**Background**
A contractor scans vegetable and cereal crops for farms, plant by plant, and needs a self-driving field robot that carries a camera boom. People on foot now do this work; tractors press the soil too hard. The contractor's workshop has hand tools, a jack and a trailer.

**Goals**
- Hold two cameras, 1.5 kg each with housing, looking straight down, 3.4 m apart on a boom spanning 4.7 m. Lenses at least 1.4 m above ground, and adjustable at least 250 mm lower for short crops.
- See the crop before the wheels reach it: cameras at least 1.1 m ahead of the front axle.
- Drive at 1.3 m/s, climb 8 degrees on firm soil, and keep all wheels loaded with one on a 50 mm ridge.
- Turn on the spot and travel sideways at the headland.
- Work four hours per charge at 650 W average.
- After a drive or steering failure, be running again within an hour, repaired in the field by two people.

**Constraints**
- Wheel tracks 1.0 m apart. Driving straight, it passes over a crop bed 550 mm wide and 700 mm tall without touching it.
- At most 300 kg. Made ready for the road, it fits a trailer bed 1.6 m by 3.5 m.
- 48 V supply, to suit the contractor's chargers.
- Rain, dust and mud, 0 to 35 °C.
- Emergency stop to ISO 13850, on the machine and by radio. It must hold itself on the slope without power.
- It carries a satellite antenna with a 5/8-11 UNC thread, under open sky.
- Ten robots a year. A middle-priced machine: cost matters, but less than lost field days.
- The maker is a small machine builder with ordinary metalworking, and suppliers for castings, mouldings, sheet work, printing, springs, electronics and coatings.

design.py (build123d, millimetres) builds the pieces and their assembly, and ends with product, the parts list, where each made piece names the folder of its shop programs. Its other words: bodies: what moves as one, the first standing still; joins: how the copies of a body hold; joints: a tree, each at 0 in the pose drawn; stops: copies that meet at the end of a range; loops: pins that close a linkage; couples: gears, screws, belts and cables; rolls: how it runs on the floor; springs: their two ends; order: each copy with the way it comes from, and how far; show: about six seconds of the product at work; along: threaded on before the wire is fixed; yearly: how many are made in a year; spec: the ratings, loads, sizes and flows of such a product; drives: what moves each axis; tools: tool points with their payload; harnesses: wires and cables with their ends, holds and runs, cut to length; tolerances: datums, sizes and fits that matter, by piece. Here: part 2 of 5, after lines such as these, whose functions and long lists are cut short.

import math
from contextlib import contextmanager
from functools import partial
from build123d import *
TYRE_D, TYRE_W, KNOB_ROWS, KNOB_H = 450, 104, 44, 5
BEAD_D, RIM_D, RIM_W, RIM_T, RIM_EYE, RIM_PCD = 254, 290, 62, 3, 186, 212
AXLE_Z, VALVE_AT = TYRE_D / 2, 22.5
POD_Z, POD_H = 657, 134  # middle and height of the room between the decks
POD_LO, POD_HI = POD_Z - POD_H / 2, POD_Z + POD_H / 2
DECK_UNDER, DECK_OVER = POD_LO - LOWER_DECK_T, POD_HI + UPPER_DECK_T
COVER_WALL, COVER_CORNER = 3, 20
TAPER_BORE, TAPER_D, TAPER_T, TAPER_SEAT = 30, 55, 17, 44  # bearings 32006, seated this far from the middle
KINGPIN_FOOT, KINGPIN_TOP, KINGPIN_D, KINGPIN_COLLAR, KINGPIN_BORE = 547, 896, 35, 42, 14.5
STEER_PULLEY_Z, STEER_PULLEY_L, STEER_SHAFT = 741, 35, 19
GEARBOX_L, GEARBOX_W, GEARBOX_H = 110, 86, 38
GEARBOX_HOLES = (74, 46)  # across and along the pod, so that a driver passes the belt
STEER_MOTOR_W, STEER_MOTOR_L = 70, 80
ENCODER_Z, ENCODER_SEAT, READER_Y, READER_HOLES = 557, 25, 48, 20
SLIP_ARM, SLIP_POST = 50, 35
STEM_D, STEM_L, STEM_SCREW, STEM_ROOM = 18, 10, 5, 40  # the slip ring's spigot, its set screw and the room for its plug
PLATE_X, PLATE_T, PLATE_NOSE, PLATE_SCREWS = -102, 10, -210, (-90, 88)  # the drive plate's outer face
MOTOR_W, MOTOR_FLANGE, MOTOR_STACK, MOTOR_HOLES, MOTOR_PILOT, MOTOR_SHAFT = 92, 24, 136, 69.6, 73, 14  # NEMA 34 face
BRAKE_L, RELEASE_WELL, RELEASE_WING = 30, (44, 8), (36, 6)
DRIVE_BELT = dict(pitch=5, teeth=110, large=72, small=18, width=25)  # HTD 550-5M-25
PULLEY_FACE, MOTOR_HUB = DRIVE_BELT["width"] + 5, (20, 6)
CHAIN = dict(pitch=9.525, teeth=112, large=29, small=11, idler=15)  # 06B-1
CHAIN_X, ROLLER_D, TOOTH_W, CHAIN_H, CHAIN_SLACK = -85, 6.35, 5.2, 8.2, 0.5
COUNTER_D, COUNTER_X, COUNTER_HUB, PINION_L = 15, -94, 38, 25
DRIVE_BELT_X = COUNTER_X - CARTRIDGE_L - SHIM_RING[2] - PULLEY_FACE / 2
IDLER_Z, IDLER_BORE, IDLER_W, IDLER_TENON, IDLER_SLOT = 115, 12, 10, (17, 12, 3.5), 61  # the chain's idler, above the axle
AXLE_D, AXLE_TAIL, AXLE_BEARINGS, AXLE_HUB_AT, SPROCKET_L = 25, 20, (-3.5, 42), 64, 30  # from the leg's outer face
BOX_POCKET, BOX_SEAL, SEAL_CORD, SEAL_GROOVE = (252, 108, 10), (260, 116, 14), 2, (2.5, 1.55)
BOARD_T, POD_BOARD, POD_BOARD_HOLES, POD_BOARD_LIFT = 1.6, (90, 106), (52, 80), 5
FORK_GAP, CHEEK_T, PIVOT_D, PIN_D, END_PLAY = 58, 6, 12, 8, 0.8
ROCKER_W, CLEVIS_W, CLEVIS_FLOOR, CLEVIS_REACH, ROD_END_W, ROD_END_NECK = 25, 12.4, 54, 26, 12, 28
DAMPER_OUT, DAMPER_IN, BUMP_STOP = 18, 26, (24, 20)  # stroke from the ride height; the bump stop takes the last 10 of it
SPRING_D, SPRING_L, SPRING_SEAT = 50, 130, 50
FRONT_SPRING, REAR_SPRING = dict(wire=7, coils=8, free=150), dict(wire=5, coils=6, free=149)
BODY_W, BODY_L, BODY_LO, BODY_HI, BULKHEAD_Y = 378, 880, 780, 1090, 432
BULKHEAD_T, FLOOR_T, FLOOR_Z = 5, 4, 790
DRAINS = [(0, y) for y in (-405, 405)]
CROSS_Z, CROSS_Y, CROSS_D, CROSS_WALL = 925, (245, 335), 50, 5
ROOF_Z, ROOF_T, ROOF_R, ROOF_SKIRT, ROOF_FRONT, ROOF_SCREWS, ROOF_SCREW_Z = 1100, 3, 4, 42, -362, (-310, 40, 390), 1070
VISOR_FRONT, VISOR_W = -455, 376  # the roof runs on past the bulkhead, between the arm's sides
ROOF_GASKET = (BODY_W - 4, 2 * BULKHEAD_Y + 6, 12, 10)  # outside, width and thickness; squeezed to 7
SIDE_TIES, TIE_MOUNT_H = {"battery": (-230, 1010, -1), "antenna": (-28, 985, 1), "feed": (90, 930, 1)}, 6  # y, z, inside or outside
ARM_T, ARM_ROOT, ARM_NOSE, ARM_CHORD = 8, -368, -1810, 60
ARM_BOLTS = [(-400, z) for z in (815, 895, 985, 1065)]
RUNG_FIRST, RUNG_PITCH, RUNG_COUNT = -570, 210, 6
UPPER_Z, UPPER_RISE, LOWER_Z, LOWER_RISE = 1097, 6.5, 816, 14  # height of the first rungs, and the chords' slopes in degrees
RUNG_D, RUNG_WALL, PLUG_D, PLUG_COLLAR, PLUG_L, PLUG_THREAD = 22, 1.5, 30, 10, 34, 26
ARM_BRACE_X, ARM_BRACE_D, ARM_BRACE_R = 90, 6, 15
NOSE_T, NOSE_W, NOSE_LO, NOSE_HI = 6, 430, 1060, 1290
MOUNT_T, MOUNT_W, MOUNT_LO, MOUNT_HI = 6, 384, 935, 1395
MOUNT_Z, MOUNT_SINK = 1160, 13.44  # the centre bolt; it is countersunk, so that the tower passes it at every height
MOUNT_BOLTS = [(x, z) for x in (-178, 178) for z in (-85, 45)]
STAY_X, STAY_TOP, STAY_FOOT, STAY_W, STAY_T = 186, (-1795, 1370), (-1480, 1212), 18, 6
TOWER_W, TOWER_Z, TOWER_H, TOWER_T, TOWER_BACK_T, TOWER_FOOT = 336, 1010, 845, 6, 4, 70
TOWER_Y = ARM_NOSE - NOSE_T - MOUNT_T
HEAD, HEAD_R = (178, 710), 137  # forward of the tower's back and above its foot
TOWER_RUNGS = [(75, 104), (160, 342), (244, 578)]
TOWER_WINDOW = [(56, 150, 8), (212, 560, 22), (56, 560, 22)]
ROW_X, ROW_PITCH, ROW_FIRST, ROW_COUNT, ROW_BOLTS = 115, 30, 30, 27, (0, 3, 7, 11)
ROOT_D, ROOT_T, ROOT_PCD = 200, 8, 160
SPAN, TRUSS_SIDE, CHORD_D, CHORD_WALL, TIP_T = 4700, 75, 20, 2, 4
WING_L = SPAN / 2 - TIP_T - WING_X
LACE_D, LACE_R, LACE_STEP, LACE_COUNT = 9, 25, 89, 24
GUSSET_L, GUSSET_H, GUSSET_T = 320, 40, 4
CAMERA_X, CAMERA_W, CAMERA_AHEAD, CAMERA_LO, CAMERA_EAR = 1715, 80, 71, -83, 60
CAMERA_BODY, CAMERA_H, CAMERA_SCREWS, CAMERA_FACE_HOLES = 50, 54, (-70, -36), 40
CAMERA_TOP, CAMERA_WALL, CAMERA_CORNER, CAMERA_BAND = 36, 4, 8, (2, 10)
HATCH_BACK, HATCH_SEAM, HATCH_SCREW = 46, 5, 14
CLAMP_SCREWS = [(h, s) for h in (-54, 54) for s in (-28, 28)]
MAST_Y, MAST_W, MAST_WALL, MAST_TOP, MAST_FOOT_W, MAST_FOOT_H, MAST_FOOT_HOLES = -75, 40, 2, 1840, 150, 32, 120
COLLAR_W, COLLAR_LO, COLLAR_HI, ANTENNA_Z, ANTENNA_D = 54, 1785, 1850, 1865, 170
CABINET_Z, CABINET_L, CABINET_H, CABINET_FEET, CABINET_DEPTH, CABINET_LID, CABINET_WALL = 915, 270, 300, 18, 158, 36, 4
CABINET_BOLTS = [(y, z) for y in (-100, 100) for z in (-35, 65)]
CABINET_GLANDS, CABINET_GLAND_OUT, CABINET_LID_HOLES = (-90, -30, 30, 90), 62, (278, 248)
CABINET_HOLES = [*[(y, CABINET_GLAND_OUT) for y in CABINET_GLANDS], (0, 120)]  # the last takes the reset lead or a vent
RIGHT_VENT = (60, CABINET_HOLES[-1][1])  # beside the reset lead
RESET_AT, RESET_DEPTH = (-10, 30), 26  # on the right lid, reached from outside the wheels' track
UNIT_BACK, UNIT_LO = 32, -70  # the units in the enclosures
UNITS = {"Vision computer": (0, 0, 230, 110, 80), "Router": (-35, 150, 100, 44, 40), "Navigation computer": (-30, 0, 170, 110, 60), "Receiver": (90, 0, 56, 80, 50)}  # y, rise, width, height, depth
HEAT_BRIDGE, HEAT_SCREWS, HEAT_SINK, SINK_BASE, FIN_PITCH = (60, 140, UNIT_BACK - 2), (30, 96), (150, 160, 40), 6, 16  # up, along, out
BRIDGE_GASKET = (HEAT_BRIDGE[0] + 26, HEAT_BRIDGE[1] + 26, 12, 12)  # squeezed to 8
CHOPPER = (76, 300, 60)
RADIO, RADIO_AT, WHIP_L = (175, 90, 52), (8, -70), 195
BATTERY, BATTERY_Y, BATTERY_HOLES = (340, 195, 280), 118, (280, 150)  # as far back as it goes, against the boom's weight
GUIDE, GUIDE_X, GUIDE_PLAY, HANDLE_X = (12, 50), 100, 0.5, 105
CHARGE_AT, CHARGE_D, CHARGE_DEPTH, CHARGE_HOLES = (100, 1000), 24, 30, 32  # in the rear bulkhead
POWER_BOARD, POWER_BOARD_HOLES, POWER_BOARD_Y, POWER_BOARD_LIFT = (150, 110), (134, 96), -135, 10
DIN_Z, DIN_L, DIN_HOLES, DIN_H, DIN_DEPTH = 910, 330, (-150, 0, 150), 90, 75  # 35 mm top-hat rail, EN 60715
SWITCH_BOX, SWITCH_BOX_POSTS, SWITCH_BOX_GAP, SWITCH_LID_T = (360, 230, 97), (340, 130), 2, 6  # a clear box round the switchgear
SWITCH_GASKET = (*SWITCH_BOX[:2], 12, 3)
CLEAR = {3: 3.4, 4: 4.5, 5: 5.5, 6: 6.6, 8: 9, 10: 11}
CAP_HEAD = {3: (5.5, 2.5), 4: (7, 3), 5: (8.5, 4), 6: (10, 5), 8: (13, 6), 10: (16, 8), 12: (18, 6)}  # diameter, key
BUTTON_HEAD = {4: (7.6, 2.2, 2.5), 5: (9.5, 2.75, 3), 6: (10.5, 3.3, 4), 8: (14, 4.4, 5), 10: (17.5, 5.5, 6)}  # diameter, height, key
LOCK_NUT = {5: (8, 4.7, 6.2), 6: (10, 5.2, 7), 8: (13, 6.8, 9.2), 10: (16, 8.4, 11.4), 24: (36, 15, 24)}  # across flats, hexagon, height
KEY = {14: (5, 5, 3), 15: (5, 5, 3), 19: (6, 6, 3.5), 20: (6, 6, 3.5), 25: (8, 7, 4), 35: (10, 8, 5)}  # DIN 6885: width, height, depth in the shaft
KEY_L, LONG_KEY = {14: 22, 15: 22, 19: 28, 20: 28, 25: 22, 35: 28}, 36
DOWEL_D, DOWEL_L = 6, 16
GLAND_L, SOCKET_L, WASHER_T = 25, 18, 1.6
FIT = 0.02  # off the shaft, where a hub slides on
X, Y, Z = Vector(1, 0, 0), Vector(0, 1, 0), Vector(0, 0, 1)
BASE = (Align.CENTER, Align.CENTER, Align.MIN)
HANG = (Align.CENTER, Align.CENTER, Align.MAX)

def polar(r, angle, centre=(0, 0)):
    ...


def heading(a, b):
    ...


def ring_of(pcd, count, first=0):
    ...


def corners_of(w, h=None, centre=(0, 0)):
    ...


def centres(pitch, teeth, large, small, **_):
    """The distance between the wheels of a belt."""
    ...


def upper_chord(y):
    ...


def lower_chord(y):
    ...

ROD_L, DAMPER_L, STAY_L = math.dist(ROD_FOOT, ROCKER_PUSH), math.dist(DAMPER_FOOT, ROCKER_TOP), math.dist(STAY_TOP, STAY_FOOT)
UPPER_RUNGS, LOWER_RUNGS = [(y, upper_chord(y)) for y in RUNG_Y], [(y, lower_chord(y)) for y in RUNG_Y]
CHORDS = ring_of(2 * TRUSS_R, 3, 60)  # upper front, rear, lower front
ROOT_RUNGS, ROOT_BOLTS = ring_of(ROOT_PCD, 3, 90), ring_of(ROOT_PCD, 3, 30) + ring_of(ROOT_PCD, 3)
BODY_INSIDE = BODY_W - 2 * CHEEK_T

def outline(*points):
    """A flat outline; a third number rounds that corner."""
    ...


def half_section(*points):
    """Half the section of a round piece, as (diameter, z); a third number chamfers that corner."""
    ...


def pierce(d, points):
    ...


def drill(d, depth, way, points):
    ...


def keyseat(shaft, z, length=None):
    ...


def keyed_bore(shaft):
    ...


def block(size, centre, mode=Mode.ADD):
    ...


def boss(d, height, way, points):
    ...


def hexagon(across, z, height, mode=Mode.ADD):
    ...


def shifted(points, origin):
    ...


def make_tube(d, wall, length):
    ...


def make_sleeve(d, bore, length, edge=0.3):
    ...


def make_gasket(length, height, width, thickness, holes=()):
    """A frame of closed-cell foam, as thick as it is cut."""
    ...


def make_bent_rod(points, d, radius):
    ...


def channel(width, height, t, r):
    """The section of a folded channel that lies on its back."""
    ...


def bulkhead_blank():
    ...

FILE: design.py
def make_rear_bulkhead():
    with BuildPart() as bulkhead:
        with BuildSketch():
            bulkhead_blank()
            with Locations((CHARGE_AT[0], CHARGE_AT[1] - DIN_Z)):
                pierce(CHARGE_D + 0.4, [(0, 0)])
                pierce(4, corners_of(CHARGE_HOLES))
        extrude(amount=BULKHEAD_T / 2, both=True)
    return bulkhead.part


def make_floor():
    with BuildPart() as floor:
        with BuildSketch():
            RectangleRounded(BODY_INSIDE, BODY_L, 4)
            pierce(CLEAR[8], corners_of(*BATTERY_HOLES, (0, BATTERY_Y)))
            pierce(3, corners_of(*POWER_BOARD_HOLES, (0, POWER_BOARD_Y)))
            pierce(16, DRAINS)  # M16 x 1.5
        extrude(amount=FLOOR_T / 2, both=True)
    return floor.part


def make_battery_guide():
    width, height = GUIDE
    with BuildPart() as guide:
        extrude(outline((0, 0), (width, 0), (width, height, 1), (width - 4, height, 1), (0, height / 3)), amount=width / 2, both=True)
    return guide.part


def make_roof():
    """Built on its back: x runs rearward, z down."""
    with BuildPart() as roof:
        extrude(Plane.YZ.offset(ROOF_FRONT) * channel(BODY_W + 2 * ROOF_T, ROOF_SKIRT, ROOF_T, ROOF_R), amount=BODY_L / 2 - ROOF_FRONT)
        extrude(outline((ROOF_FRONT, -VISOR_W / 2), (ROOF_FRONT, VISOR_W / 2), (VISOR_FRONT, VISOR_W / 2, 15), (VISOR_FRONT, -VISOR_W / 2, 15)), amount=ROOF_T)
        with BuildSketch(), Locations(*[(ROOF_FRONT - ROOF_T / 2, side * VISOR_W / 2) for side in (-1, 1)]):  # bend reliefs
            SlotOverall(9, ROOF_T, rotation=90)
        extrude(amount=ROOF_T, mode=Mode.SUBTRACT)
        drill(7.5, 2 * BODY_W, Y, [(y, -BODY_W, ROOF_Z - ROOF_SCREW_Z) for y in ROOF_SCREWS])
        drill(CLEAR[6], ROOF_T, Z, [(*p, 0) for p in corners_of(MAST_FOOT_HOLES, centre=(MAST_Y, 0))])
    return roof.part


def make_roof_gasket():
    return make_gasket(*ROOF_GASKET)


def make_switchgear_gasket():
    return make_gasket(*SWITCH_GASKET, corners_of(*SWITCH_BOX_POSTS))


# ---- Arm
ARM_ORIGIN = (ARM_ROOT, LOWER_Z)


def make_arm_side():
    half, post, nose = ARM_CHORD / 2, -BODY_L / 2, ARM_NOSE + 42
    edge = [(ARM_ROOT, LOWER_Z - half, 10), (ARM_ROOT, upper_chord(ARM_ROOT) + half, 10), (ARM_NOSE, upper_chord(ARM_NOSE) + half),
            (ARM_NOSE, lower_chord(ARM_NOSE) - half), (RUNG_FIRST, LOWER_Z - half, 100)]
    window = [(post, LOWER_Z + half, 20), (post, upper_chord(post) - half, 20), (nose, upper_chord(nose) - half, 15), (nose, lower_chord(nose) + half, 15),
              (RUNG_FIRST, LOWER_Z + half, 60)]
    with BuildPart() as side:
        with BuildSketch():
            add(outline(*shifted(edge, ARM_ORIGIN)))
            add(outline(*shifted(window, ARM_ORIGIN)), mode=Mode.SUBTRACT)
            pierce(CLEAR[10], shifted(UPPER_RUNGS + LOWER_RUNGS + ARM_BOLTS, ARM_ORIGIN))
            pierce(CLEAR[6], shifted([STAY_FOOT], ARM_ORIGIN))
        extrude(amount=ARM_T / 2, both=True)
    return side.part


def make_arm_rung():
    return make_tube(RUNG_D, RUNG_WALL, BODY_W - 2 * PLUG_COLLAR)


def make_rung_plug():
    spigot = RUNG_D - 2 * RUNG_WALL - 0.2
    with BuildPart() as plug:
        revolve(half_section((8.5, 0), (PLUG_D, 0, 0.5), (PLUG_D, PLUG_COLLAR, 3), (spigot, PLUG_COLLAR), (spigot, PLUG_L, 1), (8.5, PLUG_L)), Axis.Z)
        drill(10, PLUG_THREAD, Z, [(0, 0, 0)])
    return plug.part


def arm_brace_points():
    """The corners of the rod that zigzags between the rungs, and touches each with a bend."""
    rungs = [(UPPER_RUNGS if k % 2 else LOWER_RUNGS)[k] for k in range(RUNG_COUNT)]
    rungs = [Vector(p) for p in shifted(rungs, ARM_ORIGIN)]
    points = list(rungs)
    for _ in range(6):
        path = [points[0] + Vector(polar(40, 45)), *points, points[-1] + Vector(polar(40, 205))]
        for k, rung in enumerate(rungs):
            a, b = (path[k] - path[k + 1]).normalized(), (path[k + 2] - path[k + 1]).normalized()
            points[k] = rung + (a + b).normalized() * ((RUNG_D + ARM_BRACE_D) / 2 + ARM_BRACE_R - 2 * ARM_BRACE_R / (a - b).length)
    return [(p.X, p.Y) for p in path]


def make_arm_brace():
    return make_bent_rod(arm_brace_points(), ARM_BRACE_D, ARM_BRACE_R)


def row_holes(steps):
    """Holes of the rows that set the tower's height, from the centre bolt."""
    return [(side * ROW_X, TOWER_Z + ROW_FIRST + k * ROW_PITCH - MOUNT_Z) for side in (-1, 1) for k in steps]


def star_windows():
    """The triangles above and below the centre bolt."""
    for up in (-1, 1):
        add(outline((-74, up * 20, 5), (74, up * 20, 5), (0, up * 92, 5)), mode=Mode.SUBTRACT)
        for side in (-1, 1):
            add(outline((side * 92, up * 28, 5), (side * 92, up * 84, 5), (side * 34, up * 84, 5)), mode=Mode.SUBTRACT)


def make_nose_plate():
    with BuildPart() as plate:
        with BuildSketch():
            with Locations((0, (NOSE_LO + NOSE_HI) / 2 - MOUNT_Z)):
                RectangleRounded(NOSE_W, NOSE_HI - NOSE_LO, 8)
            star_windows()
            pierce(CLEAR[6], [*MOUNT_BOLTS, (0, 0)])
            pierce(CLEAR[8], row_holes(ROW_BOLTS[1:3]))
        extrude(amount=NOSE_T / 2, both=True)
    return plate.part


STAY_LUG_X = STAY_X - STAY_T


def make_mounting_plate():
    with BuildPart() as plate:
        with BuildSketch():
            with Locations((0, (MOUNT_LO + MOUNT_HI) / 2 - MOUNT_Z)):
                RectangleRounded(MOUNT_W, MOUNT_HI - MOUNT_LO, 8)
            star_windows()
            for up in (-1, 1):
                add(outline((-76, up * 194, 5), (76, up * 194, 5), (0, up * 116, 5)), mode=Mode.SUBTRACT)
            pierce(CLEAR[6], [*MOUNT_BOLTS, (0, 0)])
            pierce(CLEAR[8], row_holes(range(-3, 12)))
        extrude(amount=MOUNT_T / 2, both=True)
        with Locations((0, 0, MOUNT_T / 2)):
            CounterSinkHole(CLEAR[6] / 2, MOUNT_SINK / 2, counter_sink_angle=90)
    return plate.part


def make_stay_lug():
    root = TOWER_Y + MOUNT_T - STAY_TOP[0]
    with BuildPart() as lug:
        with BuildSketch():
            add(outline((root, -18), (12, -12, 10), (12, 12, 10), (root, 18)))
            pierce(CLEAR[6], [(0, 0)])
        extrude(amount=STAY_T / 2, both=True)
    return lug.part


def make_stay():
    with BuildPart() as stay:
        with BuildSketch():
            with Locations((STAY_L / 2, 0)):
                SlotCenterToCenter(STAY_L, STAY_W)
            pierce(CLEAR[6], [(0, 0), (STAY_L, 0)])
        extrude(amount=STAY_T / 2, both=True)
    return stay.part


# ---- Tower
def at_head(points):
    return [(HEAD[0] + f, HEAD[1] + h) for f, h in points]


def make_tower_side():
    foot, top = (TOWER_FOOT, 0), (0, TOWER_H)
    chin, crown = [polar(HEAD_R, heading(HEAD, p) + side * math.degrees(math.acos(HEAD_R / math.dist(HEAD, p))), HEAD) for p, side in ((foot, 1), (top, -1))]
    with BuildPart() as side:
        with BuildSketch():
            with BuildLine():
                Polyline(crown, top, (0, 0), foot, chin)
                ThreePointArc(chin, polar(HEAD_R, 30, HEAD), crown)
            make_face()
            add(outline(*TOWER_WINDOW), mode=Mode.SUBTRACT)
            pierce(CLEAR[10], TOWER_RUNGS + at_head(ROOT_RUNGS + ROOT_BOLTS))
            pierce(7, at_head(ring_of(2 * HEAD_R - 38, 12, 15)))
            pierce(36, [HEAD])
        extrude(amount=TOWER_T / 2, both=True)
    return side.part


def make_tower_back():
    with BuildPart() as back:
        with BuildSketch():
            Rectangle(TOWER_W - 2 * TOWER_T, TOWER_H, align=(Align.CENTER, Align.MIN))
            for low, high in ((95, 255), (345, 510), (600, 770)):
                with Locations((0, (low + high) / 2)):
                    RectangleRounded(150, high - low, 22, mode=Mode.SUBTRACT)
            pierce(CLEAR[8], shifted(row_holes(range(ROW_COUNT)), (0, TOWER_Z - MOUNT_Z)))
        extrude(amount=TOWER_BACK_T / 2, both=True)
    return back.part


def make_tower_rung():
    return make_tube(RUNG_D, RUNG_WALL, TOWER_W - 2 * TOWER_T - 2 * PLUG_COLLAR)


# ---- Wings: sections have x forward and y up, about the boom's axis
def make_wing_chord():
    return make_tube(CHORD_D, CHORD_WALL, WING_L)


def wing_lace_points():
    touch = (TRUSS_SIDE - CHORD_D - LACE_D) / 2
    peak = touch
    for _ in range(12):
        peak = touch + LACE_R * (math.hypot(1, 2 * peak / LACE_STEP) - 1)
    points = [(k * LACE_STEP, peak * (-1) ** k) for k in range(1, LACE_COUNT)]
    return [(0.2 * LACE_STEP, 0.6 * peak), *points, ((LACE_COUNT - 0.2) * LACE_STEP, 0.6 * peak)]


def make_wing_lacing():
    return make_bent_rod(wing_lace_points(), LACE_D, LACE_R)


def make_wing_root():
    with BuildPart() as root:
        with BuildSketch():
            Circle(ROOT_D / 2)
            pierce(CLEAR[10], ROOT_BOLTS)
            with PolarLocations((ROOT_PCD + ROOT_D) / 4, 3, heading((0, 0), ROOT_RUNGS[0])):  # the head's rungs keep their screws when the wing comes off
                SlotCenterToCenter((ROOT_D - ROOT_PCD) / 2, 28, mode=Mode.SUBTRACT)
            pierce(36, [(0, 0)])
        extrude(amount=ROOT_T / 2, both=True)
    return root.part


def truss_outline(margin):
    with BuildSketch() as sketch:
        add(outline(*CHORDS))
        offset(amount=CHORD_D / 2 + margin)
    return sketch.sketch


def make_wing_tip():
    with BuildPart() as tip:
        with BuildSketch():
            add(truss_outline(6))
            pierce(7, CHORDS)  # vents the chords
            pierce(36, [(0, 0)])
        extrude(amount=TIP_T / 2, both=True)
    return tip.part


def make_wing_gusset():
    with BuildPart() as gusset:
        with BuildSketch():
            add(outline((0, 0), (GUSSET_L, 0), (GUSSET_L, 4), (0, GUSSET_H)))
            add(outline((12, 7, 3), (200, 7, 2.5), (12, GUSSET_H - 11, 3)), mode=Mode.SUBTRACT)
        extrude(amount=GUSSET_T / 2, both=True)
    return gusset.part


CLAMP_FACE = round(CHORDS[0][0])
CAMERA_FRONT = CAMERA_AHEAD + CAMERA_BODY / 2 + 4
CAMERA_BACK = CAMERA_AHEAD - CAMERA_BODY / 2 - 8


def hatch_room(gap, mode):
    """The cap over the camera's plug."""
    block((CAMERA_W, CAMERA_W, 2 * CAMERA_W), (HATCH_BACK + gap + CAMERA_W / 2, HATCH_SEAM + CAMERA_W / 2, 0), mode)


def gable(x, half, low, top, corner):
    side = [(low, half), (top - corner, half), (top, half - corner)]
    return Plane.YZ.offset(x) * outline(*side, *[(h, -z) for h, z in side[::-1]])


def camera_shell():
    """Closed on top; the lead leaves by the side, between the housing and its hatch."""
    inside = CAMERA_W / 2 - CAMERA_WALL
    for back, front, top, low in ((CLAMP_FACE + 1, HATCH_BACK, CAMERA_EAR, -CAMERA_EAR), (CAMERA_BACK, CAMERA_FRONT, CAMERA_TOP, CAMERA_LO)):
        extrude(gable(back, CAMERA_W / 2, low, top, CAMERA_CORNER), amount=front - back, dir=X)
    proud, high = CAMERA_BAND
    block((CAMERA_FRONT - CAMERA_BACK + 2 * proud, high - COVER_WALL, CAMERA_W + 2 * proud), ((CAMERA_FRONT + CAMERA_BACK) / 2, CAMERA_LO + (high - COVER_WALL) / 2, 0))
    for back, top, corner in ((CAMERA_BACK, CAMERA_LO + CAMERA_H + 2, 1), (HATCH_BACK, CAMERA_TOP - CAMERA_WALL, CAMERA_CORNER - 2)):
        extrude(gable(back + CAMERA_WALL, inside, CAMERA_LO, top, corner), amount=CAMERA_FRONT - back - 2 * CAMERA_WALL, dir=X, mode=Mode.SUBTRACT)
    drill(8, CAMERA_W, Z, [(CAMERA_AHEAD, HATCH_SEAM, -CAMERA_W / 2)])


def make_camera_housing():
    wall = CAMERA_FRONT - CAMERA_WALL
    with BuildPart() as housing:
        camera_shell()
        extrude(truss_outline(0), amount=CAMERA_W, both=True, mode=Mode.SUBTRACT)
        hatch_room(0, Mode.SUBTRACT)
        block((12, 2 * (HATCH_SCREW - HATCH_SEAM + 6), 12), (wall - 6, HATCH_SEAM, 0))
        drill(5, 10, -X, [(wall, HATCH_SCREW, 0)])
        drill(CLEAR[4], CAMERA_WALL, -X, [(CAMERA_FRONT, h, 0) for h in CAMERA_SCREWS])
        drill(5, 11, X, [(CLAMP_FACE + 1, *p) for p in CLAMP_SCREWS])
    return housing.part


def make_camera_hatch():
    with BuildPart() as hatch:
        camera_shell()
        hatch_room(0.2, Mode.INTERSECT)
        drill(CLEAR[4], CAMERA_WALL, -X, [(CAMERA_FRONT, HATCH_SCREW, 0)])
    return hatch.part


def make_camera_clamp():
    with BuildPart() as clamp:
        with BuildSketch():
            add(truss_outline(5))
            with Locations((CLAMP_FACE - 6, 0)):
                Rectangle(10, 2 * CAMERA_EAR)
            add(truss_outline(0), mode=Mode.SUBTRACT)
            with Locations((CLAMP_FACE - 1, 0)):
                Rectangle(40, 2 * CAMERA_EAR, align=(Align.MIN, Align.CENTER), mode=Mode.SUBTRACT)
        extrude(amount=CAMERA_W / 2, both=True)
        drill(CLEAR[4], 10, -X, [(CLAMP_FACE - 1, *p) for p in CLAMP_SCREWS])
    return clamp.part


def make_camera_floor():
    with BuildPart() as floor:
        with BuildSketch():
            with Locations(((CAMERA_FRONT + CAMERA_BACK) / 2 - CAMERA_AHEAD, 0)):
                RectangleRounded(CAMERA_FRONT - CAMERA_BACK + 4, CAMERA_W + 4, 3)
            pierce(43, [(0, 0)])
            pierce(6, corners_of(CAMERA_FACE_HOLES, CAMERA_BODY + 14))  # drains
            pierce(CLEAR[3], corners_of(CAMERA_FACE_HOLES))
        extrude(amount=-COVER_WALL)
    return floor.part


# ---- Mast
MAST_LO = ROOF_Z + 4
MAST_BOLTS = (ROOF_Z + 21, MAST_TOP - 30)


def make_mast():
    with BuildPart() as mast:
        with BuildSketch():
            Rectangle(MAST_W, MAST_W)
            Rectangle(MAST_W - 2 * MAST_WALL, MAST_W - 2 * MAST_WALL, mode=Mode.SUBTRACT)
        extrude(amount=MAST_TOP - MAST_LO)
        drill(CLEAR[5], MAST_W, Y, [(0, -MAST_W / 2, z - MAST_LO) for z in MAST_BOLTS])
    return mast.part


def make_mast_foot():
    with BuildPart() as foot:
        with BuildSketch():
            RectangleRounded(MAST_FOOT_W, MAST_FOOT_W, 12)
            pierce(CLEAR[6], corners_of(MAST_FOOT_HOLES))
        extrude(amount=8)
        with BuildSketch():
            RectangleRounded(COLLAR_W, COLLAR_W, 4)
        extrude(amount=MAST_FOOT_H)
        block((MAST_W + 0.4, MAST_W + 0.4, 40), (0, 0, MAST_LO - ROOF_Z + 20), Mode.SUBTRACT)
        drill(6, MAST_FOOT_H, Z, [(*p, MAST_LO - ROOF_Z) for p in corners_of(MAST_W - 3.6)])  # room for the cutter in the corners
        drill(CLEAR[5], COLLAR_W, Y, [(0, -COLLAR_W / 2, MAST_BOLTS[0] - ROOF_Z)])
    return foot.part


def make_mast_collar():
    with BuildPart() as collar:
        with BuildSketch():
            RectangleRounded(COLLAR_W, COLLAR_W, 4)
            pierce(16.5, [(0, 0)])
        extrude(amount=COLLAR_HI - COLLAR_LO)
        chamfer(collar.faces().sort_by(Axis.Z)[0].outer_wire().edges(), 3)
        Box(MAST_W + 0.4, MAST_W + 0.4, MAST_TOP - COLLAR_LO, align=BASE, mode=Mode.SUBTRACT)
        drill(CLEAR[5], COLLAR_W, Y, [(0, -COLLAR_W / 2, MAST_BOLTS[1] - COLLAR_LO)])
    return collar.part


def make_antenna_spacer():
    return make_sleeve(COLLAR_W - 4, 16.5, ANTENNA_Z - COLLAR_HI, 1)


# ---- Boards and the plates in the enclosures
def make_board(size, holes):
    with BuildPart() as board:
        with BuildSketch():
            Rectangle(*size)
            pierce(3.2, corners_of(*holes))
        extrude(amount=BOARD_T)
    return board.part


def make_pod_board():
    return make_board(POD_BOARD, POD_BOARD_HOLES)


def make_power_board():
    return make_board(POWER_BOARD, POWER_BOARD_HOLES)


GEAR_PLATE_SCREWS, BRIDGE_AT = corners_of(230, 200), (CROSS_Z - CABINET_Z, 0)
BRIDGE_SCREWS = corners_of(*HEAT_SCREWS, BRIDGE_AT)


def unit_screws(name):
    """Where a unit is screwed to its plate: x up, y along the robot."""
    y, rise, width, height, _ = UNITS[name]
    return [(UNIT_LO + rise + height / 2, y + side * (width / 2 - 10)) for side in (-1, 1)]


def make_gear_plate():
    with BuildPart() as plate:
        with BuildSketch():
            RectangleRounded(256, 240, 10)
            pierce(CLEAR[4], GEAR_PLATE_SCREWS + [p for name in UNITS for p in unit_screws(name)])
            pierce(CLEAR[5], BRIDGE_SCREWS)
        extrude(amount=1, both=True)
    return plate.part


def make_heat_bridge():
    """Leads the vision computer's heat through the enclosure's back to the side rail and the heat sink; z runs along the bar."""
    up, along, out = HEAT_BRIDGE
    with BuildPart() as bridge:
        Box(up, out, along)
        drill(CLEAR[5], out, Y, [(x, -out / 2, z) for x, z in corners_of(*HEAT_SCREWS)])
    return bridge.part


def make_bridge_gasket():
    return make_gasket(*BRIDGE_GASKET)


# ---- Bought fasteners, bearings and seals
def make_cap_screw(d, length):
    head, key = CAP_HEAD[d]
    with BuildPart() as screw:
        revolve(half_section((0, -length), (d, -length), (d, 0), (head, 0), (head, d, d / 10), (0, d)), Axis.Z)
        hexagon(key, d, -0.55 * d, Mode.SUBTRACT)
    return screw.part


def make_button_screw(d, length):
    head, high, key = BUTTON_HEAD[d]
    with BuildPart() as screw:
        revolve(half_section((0, -length), (d, -length), (d, 0), (head, 0), (head, 0.2 * high), (0.8 * head, 0.65 * high), (0.48 * head, high), (0, high)), Axis.Z)
        hexagon(key, high, -0.6 * high, Mode.SUBTRACT)
    return screw.part


def make_sunk_screw(d, length):
    with BuildPart() as screw:
        revolve(half_section((0, -length), (d, -length), (d, -0.62 * d), (2.24 * d, 0), (0, 0)), Axis.Z)
        hexagon(BUTTON_HEAD[d][2], 0, -0.4 * d, Mode.SUBTRACT)
    return screw.part


SHOULDER = {8: (6, 11, 5.5), 12: (10, 16, 9)}  # ISO 7379: thread, its length, height of the head


def make_shoulder_screw(d, length):
    (thread, tail, high), (head, key) = SHOULDER[d], CAP_HEAD[d]
    with BuildPart() as screw:
        revolve(half_section((0, -length - tail), (thread, -length - tail), (thread, -length), (d - 0.04, -length), (d - 0.04, 0), (head, 0), (head, high, 0.6), (0, high)), Axis.Z)
        hexagon(key, high, -high / 2, Mode.SUBTRACT)
    return screw.part


def make_lock_nut(d):
    across, low, high = LOCK_NUT[d]
    with BuildPart() as nut:
        hexagon(across, 0, low)
        Cylinder(0.45 * across, high, align=BASE)
        drill(d, high, Z, [(0, 0, 0)])
    return nut.part


def make_thin_nut(d, across, high):
    with BuildPart() as nut:
        hexagon(across, 0, high)
        drill(d, high, Z, [(0, 0, 0)])
    return nut.part


def make_slotted_nut(d, outside, high):
    with BuildPart() as nut:
        revolve(half_section((d, 0), (outside - 7, 0), (outside, 2), (outside, high), (d, high)), Axis.Z)
        with PolarLocations(outside / 2, 4):
            Box(4, 5, 3 * high, mode=Mode.SUBTRACT)
    return nut.part


def make_standoff(d, across, length):
    with BuildPart() as standoff:
        hexagon(across, 0, length)
        Cylinder(d / 2, 6, align=HANG)
        drill(d, 2 * d + 1, -Z, [(0, 0, length)])
    return standoff.part


def make_insert():
    with BuildPart() as insert:
        revolve(half_section((4, 0), (5, 0), (5, -8), (4, -8)), Axis.Z)
    return insert.part


def make_key(shaft, length=None):
    with BuildPart() as key:
        with BuildSketch(Plane((0, 0, 0), x_dir=Z, z_dir=X)):
            SlotOverall(length or KEY_L[shaft], KEY[shaft][0])
        extrude(amount=KEY[shaft][1])
    return key.part


def make_dowel():
    return make_sleeve(DOWEL_D, 0, DOWEL_L, 0.6)


def make_set_screw():
    with BuildPart() as screw:
        revolve(half_section((0, -4), (4, -4, 0.45), (4, 0), (0, 0)), Axis.Z)
        hexagon(2, 0, -1.5, Mode.SUBTRACT)
    return screw.part


def make_ring(bore, d, width):
    return make_tube(d, (d - bore) / 2, width)


def make_taper_cup():
    with BuildPart() as cup:
        revolve(half_section((44, 0), (TAPER_D, 0, 0.8), (TAPER_D, 13), (51.8, 13)), Axis.Z)
    return cup.part


def make_taper_cone():
    with BuildPart() as cone:
        revolve(half_section((TAPER_BORE, 0), (38, 0), (38, 1), (44.54, 1), (51.74, 13), (42, 15), (42, TAPER_T), (TAPER_BORE, TAPER_T, 0.8)), Axis.Z)
    return cone.part


def make_lip_seal(bore, d, width):
    with BuildPart() as seal:
        revolve(half_section((d, 0), (d, width), (bore + 2, width), (bore, 2), (bore, 1), (bore + 3, 1), (bore + 5, width - 1.5), (d - 3, width - 1.5), (d - 3, 0)), Axis.Z)
    return seal.part


def make_box_seal():
    with BuildPart() as seal:
        with BuildSketch(mode=Mode.PRIVATE) as groove:
            RectangleRounded(*BOX_SEAL)
        with BuildSketch(Plane.XZ), Locations((BOX_SEAL[0] / 2, 0)):
            Circle(SEAL_CORD / 2)
        sweep(path=groove.wire())
    return seal.part


def make_bush():
    with BuildPart() as bush:
        revolve(half_section((PIVOT_D + FIT, -11), (14, -11), (14, 0), (20, 0), (20, 1), (PIVOT_D + FIT, 1)), Axis.Z)
    return bush.part


def make_gland(grip):
    with BuildPart() as gland:
        revolve(half_section((0, -8), (16, -8), (16, 5.5), (21, 5.5), (21, 20), (15, GLAND_L), (0, GLAND_L)), Axis.Z)
        hexagon(19, 0, 3.5)
        drill(grip, 40, Z, [(0, 0, -8)])
    return gland.part


def make_pod_socket():
    with BuildPart() as socket:
        revolve(half_section((0, -10), (16, -10), (16, 0), (14, 0), (14, 6), (12, 6), (12, SOCKET_L), (0, SOCKET_L)), Axis.Z)
        hexagon(19, 0, 4)
    return socket.part


def make_tube_end():
    bore = CROSS_D - 2 * CROSS_WALL
    with BuildPart() as plug:
        revolve(half_section((0, 0), (bore - 4, 0), (bore - 4, -12), (bore - 1, -12), (bore + 0.5, -9), (bore - 1, -9), (bore + 0.5, -5), (bore - 1, -5), (bore, -3), (bore, 0),
                             (CROSS_D, 0), (CROSS_D, 4, 2), (0, 4)), Axis.Z)
    return plug.part


def make_edge_trim(width, height, corner):
    def margin(by, mode=Mode.ADD):
        RectangleRounded(width + 2 * by, height + 2 * by, corner + by, mode=mode)

    with BuildPart() as trim:
        for wall, mode in ((1.5, Mode.ADD), (0, Mode.SUBTRACT)):
            with BuildSketch():
                margin(7)
                margin(-wall, Mode.SUBTRACT)
            extrude(amount=BULKHEAD_T / 2 + wall, both=True, mode=mode)
    return trim.part


def make_blanking_plug():
    with BuildPart() as plug:
        revolve(half_section((0, -6), (16, -6), (16, 0), (20, 0), (20, 3, 1), (0, 3)), Axis.Z)
        hexagon(6, 3, -3, Mode.SUBTRACT)
    return plug.part


def make_breather():
    with BuildPart() as plug:
        revolve(half_section((5, -4), (16, -4), (16, 7, 1), (0, 7), (0, 5), (5, 5)), Axis.Z)
        hexagon(19, 0, 3.5)
        drill(5, 9, Z, [(0, 0, -4)])
        drill(2, 16, X, [(-8, 0, 4.8)])
    return plug.part


def make_tie_mount():
    """The cable lies along x."""
    with BuildPart() as mount:
        Box(28, 28, 2, align=BASE)
        Box(12, 8, TIE_MOUNT_H, align=BASE)
        block((5.5, 8, 2.2), (0, 0, 3.1), Mode.SUBTRACT)
    return mount.part


# ---- Bought belts, pulleys, chain and sprockets
def loop_point(drive, radii, distance, step, out):
    """The point so many teeth along a belt from the far side of its large wheel, and so far outside its pitch line."""
    step = (step + drive["teeth"] / 2) % drive["teeth"] - drive["teeth"] / 2
    leave = 90 - math.degrees(math.asin((radii[0] - radii[1]) / distance))
    first, last = (180 - leave) * drive["large"] / 360, drive["teeth"] / 2 - leave * drive["small"] / 360
    if abs(step) < first:
        x, y = polar(radii[0] + out, 180 - 360 * abs(step) / drive["large"])
    elif abs(step) > last:
        x, y = polar(radii[1] + out, 360 * (drive["teeth"] / 2 - abs(step)) / drive["small"], (distance, 0))
    else:
        share = (abs(step) - first) / (last - first)
        x, y = polar(radii[0] + share * (radii[1] - radii[0]) + out, leave, (share * distance, 0))
    return x, y if step >= 0 else -y


def loop_outline(radii, distance, out):
    leave = 90 - math.degrees(math.asin((radii[0] - radii[1]) / distance))
    large, small = [polar(radii[0] + out, a) for a in (leave, 180, -leave)], [polar(radii[1] + out, a, (distance, 0)) for a in (-leave, 0, leave)]
    with BuildSketch() as sketch:
        with BuildLine():
            ThreePointArc(*large)
            Line(large[2], small[0])
            ThreePointArc(*small)
            Line(small[2], large[0])
        make_face()
    return sketch.sketch

def make_belt(drive):
    p, distance = drive["pitch"], centres(**drive)
    radii = [drive[wheel] * p / (2 * math.pi) for wheel in ("large", "small")]
    tooth = [(-0.28, -0.55), (-0.14, -0.55 - 0.38 * p), (0.14, -0.55 - 0.38 * p), (0.28, -0.55)]
    with BuildPart() as belt:
        inside = Wire.make_polygon([loop_point(drive, radii, distance, k + along, out) for k in range(drive["teeth"]) for along, out in tooth])
        extrude(Face(loop_outline(radii, distance, 0.2 * p).wire(), [inside]), amount=drive["width"] / 2, both=True)
    return belt.part


def pulley_section(pitch, teeth):
    tip = teeth * pitch / (2 * math.pi) - 0.6
    groove = [(-0.33, tip), (-0.2, tip - 0.42 * pitch), (0.2, tip - 0.42 * pitch), (0.33, tip)]
    return outline(*[polar(r, 360 * (k + along) / teeth) for k in range(teeth) for along, r in groove])


def make_flanged_pulley(drive, wheel, shaft, hub=None):
    length, flange = drive["width"] + 5, round(drive[wheel] * drive["pitch"] / math.pi) + 5
    with BuildPart() as pulley:
        extrude(pulley_section(drive["pitch"], drive[wheel]), amount=length)
        boss(flange, 1.5, Z, [(0, 0, 0), (0, 0, length - 1.5)])
        if hub:
            boss(*hub, -Z, [(0, 0, 0)])
        keyed_bore(shaft)
    return pulley.part


def make_countershaft_pulley():
    """Stock pulley 72-5M-25: a web, and a hub on one side."""
    with BuildPart() as pulley:
        extrude(pulley_section(DRIVE_BELT["pitch"], DRIVE_BELT["large"]), amount=PULLEY_FACE)
        drill(90, 10, Z, [(0, 0, 0), (0, 0, PULLEY_FACE - 10)])
        boss(70, COUNTER_HUB, Z, [(0, 0, 0)])
        keyed_bore(COUNTER_D)
    return pulley.part


def chain_radius(teeth):
    return CHAIN["pitch"] / (2 * math.sin(math.pi / teeth))


def chain_wraps(idler_y):
    """Centre, teeth, and the angles at which the chain runs on and off each sprocket; x is up and y forward. The idler, outside the loop, counts as negative."""
    wheels = [((0, 0), CHAIN["large"]), ((IDLER_Z, idler_y), -CHAIN["idler"]), ((POD_Z - AXLE_Z, 0), CHAIN["small"])]
    leave = [heading(a, b) + math.degrees(math.acos((chain_radius(m) - chain_radius(n)) / math.dist(a, b))) for (a, m), (b, n) in zip(wheels, wheels[1:] + wheels[:1])]
    return [(centre, teeth, leave[k] + (leave[k - 1] - leave[k]) % math.copysign(360, teeth), leave[k]) for k, (centre, teeth) in enumerate(wheels)]


def chain_rollers(idler_y):
    """The rollers' places, and the pitches that the loop takes."""
    wraps, rollers = chain_wraps(idler_y), []
    start = done = -(wraps[0][2] * CHAIN["large"] / 360 % 1)
    for (centre, teeth, on, off), (ahead, next_teeth, _, _) in zip(wraps, wraps[1:] + wraps[:1]):
        wrapped = done + (on - off) * teeth / 360
        rollers += [polar(chain_radius(teeth), on - 360 * (k - done) / teeth, centre) for k in range(len(rollers), math.ceil(wrapped))]
        a, b = polar(chain_radius(teeth), off, centre), polar(chain_radius(next_teeth), off, ahead)
        done = wrapped + math.dist(a, b) / CHAIN["pitch"]
        rollers += [polar((k - wrapped) * CHAIN["pitch"], heading(a, b), a) for k in range(len(rollers), math.ceil(done))]
    return rollers, done - start


IDLER_Y = min((k / 10 for k in range(300)), key=lambda y: abs((CHAIN["teeth"] - chain_rollers(y)[1]) * CHAIN["pitch"] - CHAIN_SLACK))


def chain_outline(out):
    arcs = [[polar(chain_radius(teeth) + out, a, centre) for a in (on, (on + off) / 2, off)] for centre, teeth, on, off in chain_wraps(IDLER_Y)]
    with BuildSketch() as sketch:
        with BuildLine():
            for k, arc in enumerate(arcs):
                Line(arcs[k - 1][2], arc[0])
                ThreePointArc(*arc)
        make_face()
    return sketch.sketch


def make_chain():
    with BuildPart() as chain:
        with BuildSketch(Plane.XY.offset(2.9), Plane.XY.offset(-5.5)):
            add(chain_outline(CHAIN_H / 2))
            add(chain_outline(-CHAIN_H / 2), mode=Mode.SUBTRACT)
        extrude(amount=2.6)
        with Locations(*chain_rollers(IDLER_Y)[0]):
            Cylinder(ROLLER_D / 2, 5.8)
    return chain.part


def sprocket_section(teeth):
    with BuildSketch() as sketch:
        Circle(chain_radius(teeth) + 2)
        with PolarLocations(chain_radius(teeth) + 0.6, teeth):
            Circle(ROLLER_D / 2 + 0.65, mode=Mode.SUBTRACT)
    return sketch.sketch


def make_chain_pinion():
    with BuildPart() as sprocket:
        extrude(sprocket_section(CHAIN["small"]), amount=TOOTH_W)
        revolve(half_section((0, 0), (23.5, 0), (23.5, 11), (30, 11), (30, PINION_L, 0.5), (0, PINION_L)), Axis.Z)
        keyed_bore(COUNTER_D)
    return sprocket.part


def make_axle_sprocket():
    """Stock sprocket, with its hub on one side."""
    with BuildPart() as sprocket:
        extrude(sprocket_section(CHAIN["large"]), amount=TOOTH_W)
        revolve(half_section((0, 0), (60, 0), (60, SPROCKET_L, 1), (0, SPROCKET_L)), Axis.Z)
        keyed_bore(AXLE_TAIL)
    return sprocket.part


def make_idler_sprocket():
    with BuildPart() as sprocket:
        extrude(sprocket_section(CHAIN["idler"]), amount=TOOTH_W / 2, both=True)
        Cylinder(15, IDLER_W - 2)
        Cylinder(8.55, IDLER_W, mode=Mode.SUBTRACT)
    return sprocket.part


# ---- Bought motors: the shaft points to +z from the face at z = 0
def motor_section(width, corner, z):
    with BuildSketch(Plane.XY.offset(z)) as sketch:
        Rectangle(width, width)
        chamfer(sketch.vertices(), corner)
    return sketch.sketch


def make_wheel_motor_flange():
    with BuildPart() as flange:
        extrude(motor_section(MOTOR_W, 5, 0), amount=-MOTOR_FLANGE)
        Cylinder(MOTOR_PILOT / 2, 2, align=BASE)
        drill(18.1, 30, -Z, [(0, 0, 2)])
        drill(6, 14, -Z, [(*p, 0) for p in corners_of(MOTOR_HOLES)])
    return flange.part


def make_wheel_motor_stator():
    with BuildPart() as stator:
        extrude(motor_section(MOTOR_W, 12, -MOTOR_FLANGE), amount=-MOTOR_STACK)
        with BuildSketch(Plane.XY.offset(-MOTOR_FLANGE)), PolarLocations(MOTOR_W / 2, 4), Locations((0, -27), (0, 27)):
            Rectangle(4, 4)
        extrude(amount=-MOTOR_STACK, mode=Mode.SUBTRACT)
        boss(16, 8, X, [(MOTOR_W / 2 - 2, 0, -50)])
        drill(51, MOTOR_STACK, -Z, [(0, 0, -MOTOR_FLANGE)])
    return stator.part


MOTOR_END = -MOTOR_FLANGE - MOTOR_STACK - BRAKE_L
RELEASE_AT = MOTOR_END + RELEASE_WELL[1]


def make_wheel_motor_brake():
    start, corners = MOTOR_END + BRAKE_L, [(*p, MOTOR_END + 14) for p in corners_of(75)]
    with BuildPart() as brake:
        extrude(motor_section(MOTOR_W, 8, start), amount=-16)
        extrude(motor_section(MOTOR_W - 10, 18, start), amount=-BRAKE_L)
        boss(8.5, 4, -Z, corners)  # the heads of its tie screws
        drill(*RELEASE_WELL, Z, [(0, 0, MOTOR_END)])
        lug = RELEASE_WING[1] / 2 + 2
        for x, y in ((15, -lug), (lug, -15)):  # they stop the release after a quarter turn
            block((4, 4, 2), (x, y, RELEASE_AT - 1))
        drill(8.1, 4, Z, [(0, 0, RELEASE_AT)])
        drill(18.1, 16, -Z, [(0, 0, start)])
    return brake.part


def make_wheel_motor_release():
    """A quarter turn lifts the brake's armature by a cam, and latches."""
    with BuildPart() as knob:
        boss(8, 3.9, Z, [(0, 0, RELEASE_AT)])
        with BuildSketch(Plane.XY.offset(RELEASE_AT)):
            Circle(8)
            RectangleRounded(*RELEASE_WING, 1)
        extrude(amount=-12)
    return knob.part


MOTOR_PULLEY_AT = PLATE_X - DRIVE_BELT_X - PULLEY_FACE / 2
MOTOR_SHAFT_L = MOTOR_PULLEY_AT + PULLEY_FACE - 0.5


def make_wheel_motor_rotor():
    front, back, shoulder = -MOTOR_FLANGE - 12, -MOTOR_FLANGE - MOTOR_STACK + 12, MOTOR_PULLEY_AT - MOTOR_HUB[1]
    with BuildPart() as rotor:
        revolve(half_section((0, back - 27.9), (18, back - 27.9), (18, back), (50, back), (50, front), (24, front), (24, -MOTOR_FLANGE - 0.1), (18, -MOTOR_FLANGE - 0.1),
                             (18, shoulder), (MOTOR_SHAFT, shoulder), (MOTOR_SHAFT, MOTOR_SHAFT_L, 0.5), (0, MOTOR_SHAFT_L)), Axis.Z)
        keyseat(MOTOR_SHAFT, PLATE_X - DRIVE_BELT_X)
        drill(5, 14, -Z, [(0, 0, MOTOR_SHAFT_L)])
    return rotor.part


def make_steering_gearbox():
    with BuildPart() as gearbox:
        with BuildSketch():
            RectangleRounded(GEARBOX_L, GEARBOX_W, 4)
        extrude(amount=-GEARBOX_H)
        Cylinder(25, 3, align=BASE)
        drill(26.1, 12, -Z, [(0, 0, 3)])
        drill(60.1, 22.2, -Z, [(0, 0, -7.9)])
        drill(6, 15, -Z, [(y, x, 0) for x, y in corners_of(*GEARBOX_HOLES)])
    return gearbox.part


STEER_SHAFT_L = STEER_PULLEY_Z + STEER_PULLEY_L - POD_HI - 0.5


def make_steering_output():
    shoulder = STEER_PULLEY_Z - POD_HI
    with BuildPart() as shaft:
        revolve(half_section((0, -30), (60, -30), (60, -8), (26, -8), (26, shoulder), (STEER_SHAFT, shoulder), (STEER_SHAFT, STEER_SHAFT_L, 0.5), (0, STEER_SHAFT_L)), Axis.Z)
        keyseat(STEER_SHAFT, shoulder + STEER_PULLEY_L / 2)
        drill(8, 20, -Z, [(0, 0, STEER_SHAFT_L)])
    return shaft.part


def make_steering_motor():
    with BuildPart() as motor:
        extrude(motor_section(STEER_MOTOR_W, 6, -GEARBOX_H), amount=-STEER_MOTOR_L)
    return motor.part


def make_encoder_reader():
    low = ENCODER_Z - DECK_UNDER
    with BuildPart() as reader:
        block((16, 24, -low), (33.5, 0, low / 2))
        block((14, 30, 4), (READER_Y, 0, -2))
        drill(CLEAR[4], 4, -Z, [(READER_Y, side * READER_HOLES / 2, 0) for side in (-1, 1)])
    return reader.part


def make_slip_ring_stem():
    """It is pushed into the kingpin without turning, and a set screw bears on its flat."""
    with BuildPart() as stem:
        revolve(half_section((0, -39), (24, -39), (24, -6), (18, -6), (18, -1.5), (22, -1.5), (22, 0), (STEM_D - 2 * FIT, 0), (STEM_D - 2 * FIT, STEM_L, 0.5), (0, STEM_L)), Axis.Z)
        block((1, STEM_D, 6), (STEM_D / 2, 0, STEM_SCREW), Mode.SUBTRACT)
    return stem.part


def make_slip_ring_case():
    top = DECK_UNDER - SLIP_POST - KINGPIN_FOOT
    with BuildPart() as case:
        revolve(half_section((0, -44), (38, -44), (38, top), (18.1, top), (18.1, -5.9), (24.1, -5.9), (24.1, -39.1), (0, -39.1)), Axis.Z)
        block((SLIP_ARM - 8, 14, 2), (-SLIP_ARM / 2 - 11, 0, top - 1))
        drill(CLEAR[4], 2, -Z, [(-SLIP_ARM, 0, top)])
    return case.part


# ---- Bought wheel and suspension parts
def make_tyre():
    bead, lip, crown, wide = BEAD_D / 2, RIM_D / 2, TYRE_D / 2 - KNOB_H, TYRE_W / 2
    tread_r = 66
    centre = (crown - tread_r, 0)
    shoulder, lining = polar(tread_r, 47, centre), polar(tread_r - 7, 47, centre)
    with BuildPart() as tyre:
        with BuildSketch(Plane.XZ):
            with BuildLine():
                ThreePointArc((shoulder[0], -shoulder[1]), (crown, 0), shoulder)
                ThreePointArc((lining[0], -lining[1]), (crown - 7, 0), lining)
                for s in (-1, 1):
                    ThreePointArc((shoulder[0], s * shoulder[1]), (182, s * wide), (lip + 1, s * RIM_W / 2))
                    Polyline((lip + 1, s * RIM_W / 2), (bead, s * RIM_W / 2), (bead, s * (RIM_W / 2 - 9)), (lip + 3, s * (RIM_W / 2 - 8)))
                    ThreePointArc((lip + 3, s * (RIM_W / 2 - 8)), (182, s * (wide - 6)), (lining[0], s * lining[1]))
            make_face()
        revolve(axis=Axis.Z)
        block((3, 24, RIM_W - 10), (bead + 1.6, 0, 0))
        boss(8, 42, -X, [(bead + 1, 0, 0)])
        with Locations(*[Rot(0, 0, 360 * (k + row % 2 / 2) / KNOB_ROWS) * Pos(*centre) * Rot(0, 90 + 19 * row, 0) * Pos(0, 0, tread_r + KNOB_H) * Rot(0, 0, 45)
                         for k in range(KNOB_ROWS) for row in range(-2, 3)]):
            Box(17, 17, KNOB_H + 3, align=HANG)
    return tyre.part


def make_rim_half():
    seat, edge = BEAD_D - 2 * RIM_T, RIM_W / 2
    with BuildPart() as rim:
        revolve(half_section((RIM_EYE, 0), (BEAD_D, 0, 3), (BEAD_D, edge), (RIM_D, edge, 2), (RIM_D, edge + 7, 1), (RIM_D - 6, edge + 7), (RIM_D - 10, edge + RIM_T),
                             (seat, edge + RIM_T, 2), (seat, RIM_T, 2), (RIM_EYE, RIM_T)), Axis.Z)
        drill(8.6, RIM_T, Z, [(*p, 0) for p in ring_of(RIM_PCD, 8, VALVE_AT)])
        drill(9, RIM_D, X, [(0, 0, 0)])
    return rim.part


def make_rod_end():
    """The eye lies across y, and the shank points to -z."""
    with BuildPart() as rod_end:
        Cylinder(12, 9, rotation=(90, 0, 0))
        Cylinder(6, ROD_END_W, rotation=(90, 0, 0))
        Cylinder(4, 42, align=HANG)
        drill(PIN_D + FIT, 20, Y, [(0, -10, 0)])
    return rod_end.part


PISTON_AT, PISTON_L = 80, 10


def make_damper_body():
    top = PISTON_AT + PISTON_L + DAMPER_OUT
    with BuildPart() as body:
        revolve(half_section((0, 9), (20, 9), (20, 22), (30, 28), (30, SPRING_SEAT - 7), (SPRING_D + 2, SPRING_SEAT - 7), (SPRING_D + 2, SPRING_SEAT), (35, SPRING_SEAT),
                             (35, SPRING_SEAT + 5), (30, SPRING_SEAT + 5), (30, top + 30, 2), (10.1, top + 30), (10.1, top), (24.1, top),
                             (24.1, PISTON_AT - DAMPER_IN), (0, PISTON_AT - DAMPER_IN)), Axis.Z)
        Cylinder(13, ROCKER_W + 2, rotation=(90, 0, 0))
        drill(PIVOT_D + FIT, 40, Y, [(0, -20, 0)])
    return body.part


def make_damper_rod():
    seat, neck = SPRING_SEAT + SPRING_L, DAMPER_L - 7
    with BuildPart() as rod:
        revolve(half_section((0, PISTON_AT), (24, PISTON_AT), (24, PISTON_AT + PISTON_L), (10, PISTON_AT + PISTON_L), (10, seat - 6), (26, seat - 6),
                             (26, seat + 7), (11, seat + 16), (11, neck), (0, neck)), Axis.Z)
        boss(22, ROD_END_W, Y, [(0, -ROD_END_W / 2, DAMPER_L)])
        drill(PIN_D + FIT, 20, Y, [(0, -10, DAMPER_L)])
    return rod.part


def make_bump_stop():
    d, length = BUMP_STOP
    with BuildPart() as stop:
        revolve(half_section((10, 0), (d, 0), (d, -length / 2), (d - 6, -length), (10, -length)), Axis.Z)
    return stop.part


def make_spring_seat():
    with BuildPart() as seat:
        revolve(half_section((26, -5), (35, -5), (35, 0), (SPRING_D + 2, 0), (SPRING_D + 2, 5, 2), (26, 5)), Axis.Z)
    return seat.part


def make_front_spring():
    return make_tube(SPRING_D, FRONT_SPRING["wire"], SPRING_L)


def make_rear_spring():
    return make_tube(SPRING_D, REAR_SPRING["wire"], SPRING_L)


# ---- Bought sensors and electrics
def make_camera():
    with BuildPart() as camera:
        Box(CAMERA_BODY, CAMERA_BODY, CAMERA_H, align=BASE)
        boss(14, 10, Z, [(0, 0, CAMERA_H)])
        drill(25.4, 8, Z, [(0, 0, 0)])  # C mount
        drill(3, 7, Z, [(*p, 0) for p in corners_of(CAMERA_FACE_HOLES)])
        drill(4, 8, -X, [(CAMERA_BODY / 2, 0, h - CAMERA_LO) for h in CAMERA_SCREWS])
    return camera.part


def make_lens():
    with BuildPart() as lens:
        revolve(half_section((0, 4), (25.4, 4), (25.4, 0), (38, 0), (38, -8), (42, -8), (42, -16), (39, -16), (39, -20), (42, -20), (42, -30), (62, -33), (62, -55, 1),
                             (56, -55), (50, -49), (0, -52)), Axis.Z)
    return lens.part


def make_antenna():
    with BuildPart() as antenna:
        with BuildSketch(Plane.XZ):
            with BuildLine():
                Polyline((0, 84), (0, 0), (24, 0), (24, 22), (42, 28), (52, 46), (ANTENNA_D / 2, 54), (ANTENNA_D / 2, 62), (ANTENNA_D / 2 - 12, 64))
                RadiusArc((ANTENNA_D / 2 - 12, 64), (0, 84), -150)
            make_face()
        revolve(axis=Axis.Z)
        drill(15.875, 23, Z, [(0, 0, 0)])  # 5/8-11 UNC
        boss(11, 12, -X, [(-20, 0, 12)])
    return antenna.part


def make_antenna_bolt():
    with BuildPart() as bolt:
        hexagon(23.8, 0, 10)
        Cylinder(15.875 / 2, 44.45, align=HANG)
    return bolt.part


def cabinet_plan(inset, z):
    with BuildSketch(Plane.XY.offset(z)) as sketch:
        RectangleRounded(CABINET_H - 2 * inset, CABINET_L - 2 * inset, 10 - inset)
    return sketch.sketch


def make_enclosure(window=False):
    """x up, z outward from the side rail."""
    back, panel, middle = CABINET_FEET + CABINET_WALL, (CABINET_H - 50, 100), 88
    feet, posts, studs = [(z, y, 0) for y, z in CABINET_BOLTS], corners_of(*CABINET_LID_HOLES), [(*p, UNIT_BACK - 2) for p in GEAR_PLATE_SCREWS]
    with BuildPart() as box:
        extrude(cabinet_plan(0, CABINET_FEET), amount=CABINET_DEPTH - CABINET_FEET)
        extrude(cabinet_plan(CABINET_WALL, back), amount=CABINET_DEPTH, mode=Mode.SUBTRACT)
        for side in (-1, 1):  # sunk panels, each with a knock-out for a flange and the bosses for its screws
            floor = side * (CABINET_L / 2 - 1.5)
            block((panel[0], 3, panel[1]), (0, side * CABINET_L / 2, middle), Mode.SUBTRACT)
            block((panel[0] - 44, 2, panel[1] - 30), (0, floor, middle))
            boss(9, 1.5, Y * side, [(x, floor, z) for x, z in corners_of(panel[0] - 22, panel[1] - 22, (0, middle))])
        boss(24, CABINET_FEET, Z, feet)
        drill(6, 14, Z, feet)
        boss(16, CABINET_DEPTH - back, Z, [(*p, back) for p in posts])
        drill(5, 14, -Z, [(*p, CABINET_DEPTH) for p in posts])
        boss(10, UNIT_BACK - 2 - back, -Z, studs)
        drill(4, 8.8, -Z, studs)
        drill(16, CABINET_WALL, X, [(-CABINET_H / 2, *p) for p in CABINET_HOLES])
        if window:  # for the heat bridge
            block((HEAT_BRIDGE[0] + 2, HEAT_BRIDGE[1] + 2, CABINET_WALL), (*BRIDGE_AT, back - CABINET_WALL / 2), Mode.SUBTRACT)
        else:
            drill(16, CABINET_WALL, X, [(-CABINET_H / 2, *RIGHT_VENT)])
    return box.part


RADIO_SCREWS = [(RADIO_AT[0] + side * 60, RADIO_AT[1]) for side in (-1, 1)]


def make_enclosure_lid(drilled=False):
    posts, field = corners_of(*CABINET_LID_HOLES), CABINET_H / 2 - 22
    with BuildPart() as lid:
        extrude(cabinet_plan(0, 0), amount=CABINET_LID)
        fillet(lid.edges().group_by(Axis.Z)[-1], 3)
        extrude(cabinet_plan(CABINET_WALL, 0), amount=CABINET_LID - CABINET_WALL, mode=Mode.SUBTRACT)
        with BuildSketch(Plane.XY.offset(CABINET_LID)):  # a rib along the top and the bottom, and two across a corner
            with Locations((-field, 0), (field, 0)):
                SlotOverall(CABINET_L - 12, 4, rotation=90)
            for reach in (60, 85):
                with Locations((field - 8 - reach / 2, CABINET_L / 2 - 10 - reach / 2)):
                    SlotCenterToCenter(reach * math.sqrt(2), 5, rotation=-45)
        extrude(amount=1.5)
        boss(16, CABINET_LID - 3, Z, [(*p, 0) for p in posts])
        drill(CLEAR[5], CABINET_LID, Z, [(*p, 0) for p in posts])
        drill(10, CABINET_LID, Z, [(*p, 4) for p in posts])
        if drilled:
            drill(CLEAR[5], CABINET_LID, Z, [(*p, 0) for p in RADIO_SCREWS])
            drill(22.4, CABINET_LID, Z, [(*RESET_AT, 0)])
    return lid.part


def cold_plate_screws(name):
    """The vision computer's base is its cooling face, and is drawn onto the heat bridge."""
    return [(*p, 0) for p in shifted(BRIDGE_SCREWS, (unit_screws(name)[0][0], 0)) if name == "Vision computer"]


def make_unit(name):
    _, _, width, height, depth = UNITS[name]
    with BuildPart() as unit:
        Box(height, width, depth, align=BASE)
        with Locations((0, 0, depth)), GridLocations(0, 12, 1, width // 12 - 1):
            Box(height, 6, depth / 4, mode=Mode.SUBTRACT)
        drill(4, 10, Z, [(0, side * (width / 2 - 10), 0) for side in (-1, 1)])
        if screws := cold_plate_screws(name):
            drill(5, 14, Z, screws)
    return unit.part


def make_heat_sink():
    """The fins stand upright."""
    up, along, out = HEAT_SINK
    with BuildPart() as sink:
        Box(up, along, SINK_BASE, align=BASE)
        with GridLocations(0, FIN_PITCH, 1, along // FIN_PITCH):
            Box(up, 2.5, out, align=BASE)
        drill(CLEAR[5], SINK_BASE, Z, [(*p, 0) for p in corners_of(*HEAT_SCREWS)])
    return sink.part


def make_brake_chopper():
    up, along, out = CHOPPER
    with BuildPart() as chopper:
        Box(up, along, out, align=BASE)
        with Locations((0, 0, out)), GridLocations(0, 12, 1, along // 12 - 1):
            Box(up, 8, out - 10, mode=Mode.SUBTRACT)
        drill(5, 14, Z, [(*p, 0) for p in corners_of(*HEAT_SCREWS)])
    return chopper.part


def make_radio():
    with BuildPart() as radio:
        Box(*RADIO, align=BASE)
        fillet(radio.edges().filter_by(Axis.Z), 10)
        fillet(radio.edges().group_by(Axis.Z)[-1], 5)
        drill(5, 10, Z, [(*p, 0) for p in shifted(RADIO_SCREWS, RADIO_AT)])
    return radio.part


def make_whip():
    with BuildPart() as whip:
        revolve(half_section((0, 0), (13, 0), (13, 30), (8, 45), (5, WHIP_L), (0, WHIP_L)), Axis.Z)
    return whip.part


def make_battery():
    with BuildPart() as battery:
        Box(*BATTERY, align=BASE)
        fillet(battery.edges().filter_by(Axis.Z), 10)
        drill(8, 18, Z, [(*p, 0) for p in corners_of(*BATTERY_HOLES)])
        for side in (-1, 1):  # two bar handles, sunk in its top
            block((90, 120, 50), (side * HANDLE_X, 0, BATTERY[2] - 25), Mode.SUBTRACT)
            boss(18, 120, Y, [(side * HANDLE_X, -60, BATTERY[2] - 10)])
    return battery.part


def make_din_rail():
    half = [(13.5, 0), (13.5, 6.5), (17.5, 6.5), (17.5, 7.5), (12.5, 7.5), (12.5, 1)]
    with BuildPart() as rail:
        extrude(Plane.YZ * outline(*half, *[(-y, z) for y, z in half[::-1]]), amount=DIN_L / 2, both=True)
        drill(CLEAR[5], 1, Z, [(x, 0, 0) for x in DIN_HOLES])
    return rail.part


def make_din_unit(width):
    half = [(17.5, 7.5), (17.5, 6.5), (16.8, 6.5), (17.5, 4), (DIN_H / 2, 4), (DIN_H / 2, DIN_DEPTH), (22, DIN_DEPTH), (22, DIN_DEPTH + 12)]
    with BuildPart() as unit:
        extrude(Plane.YZ * outline(*half, *[(-y, z) for y, z in half[::-1]]), amount=width / 2, both=True)
        drill(7, 6, -Z, [(k * width / 3, side * 34, DIN_DEPTH) for k in (-1, 0, 1) for side in (-1, 1)])
        block((width - 12, 10, 6), (0, 0, DIN_DEPTH + 15))
    return unit.part
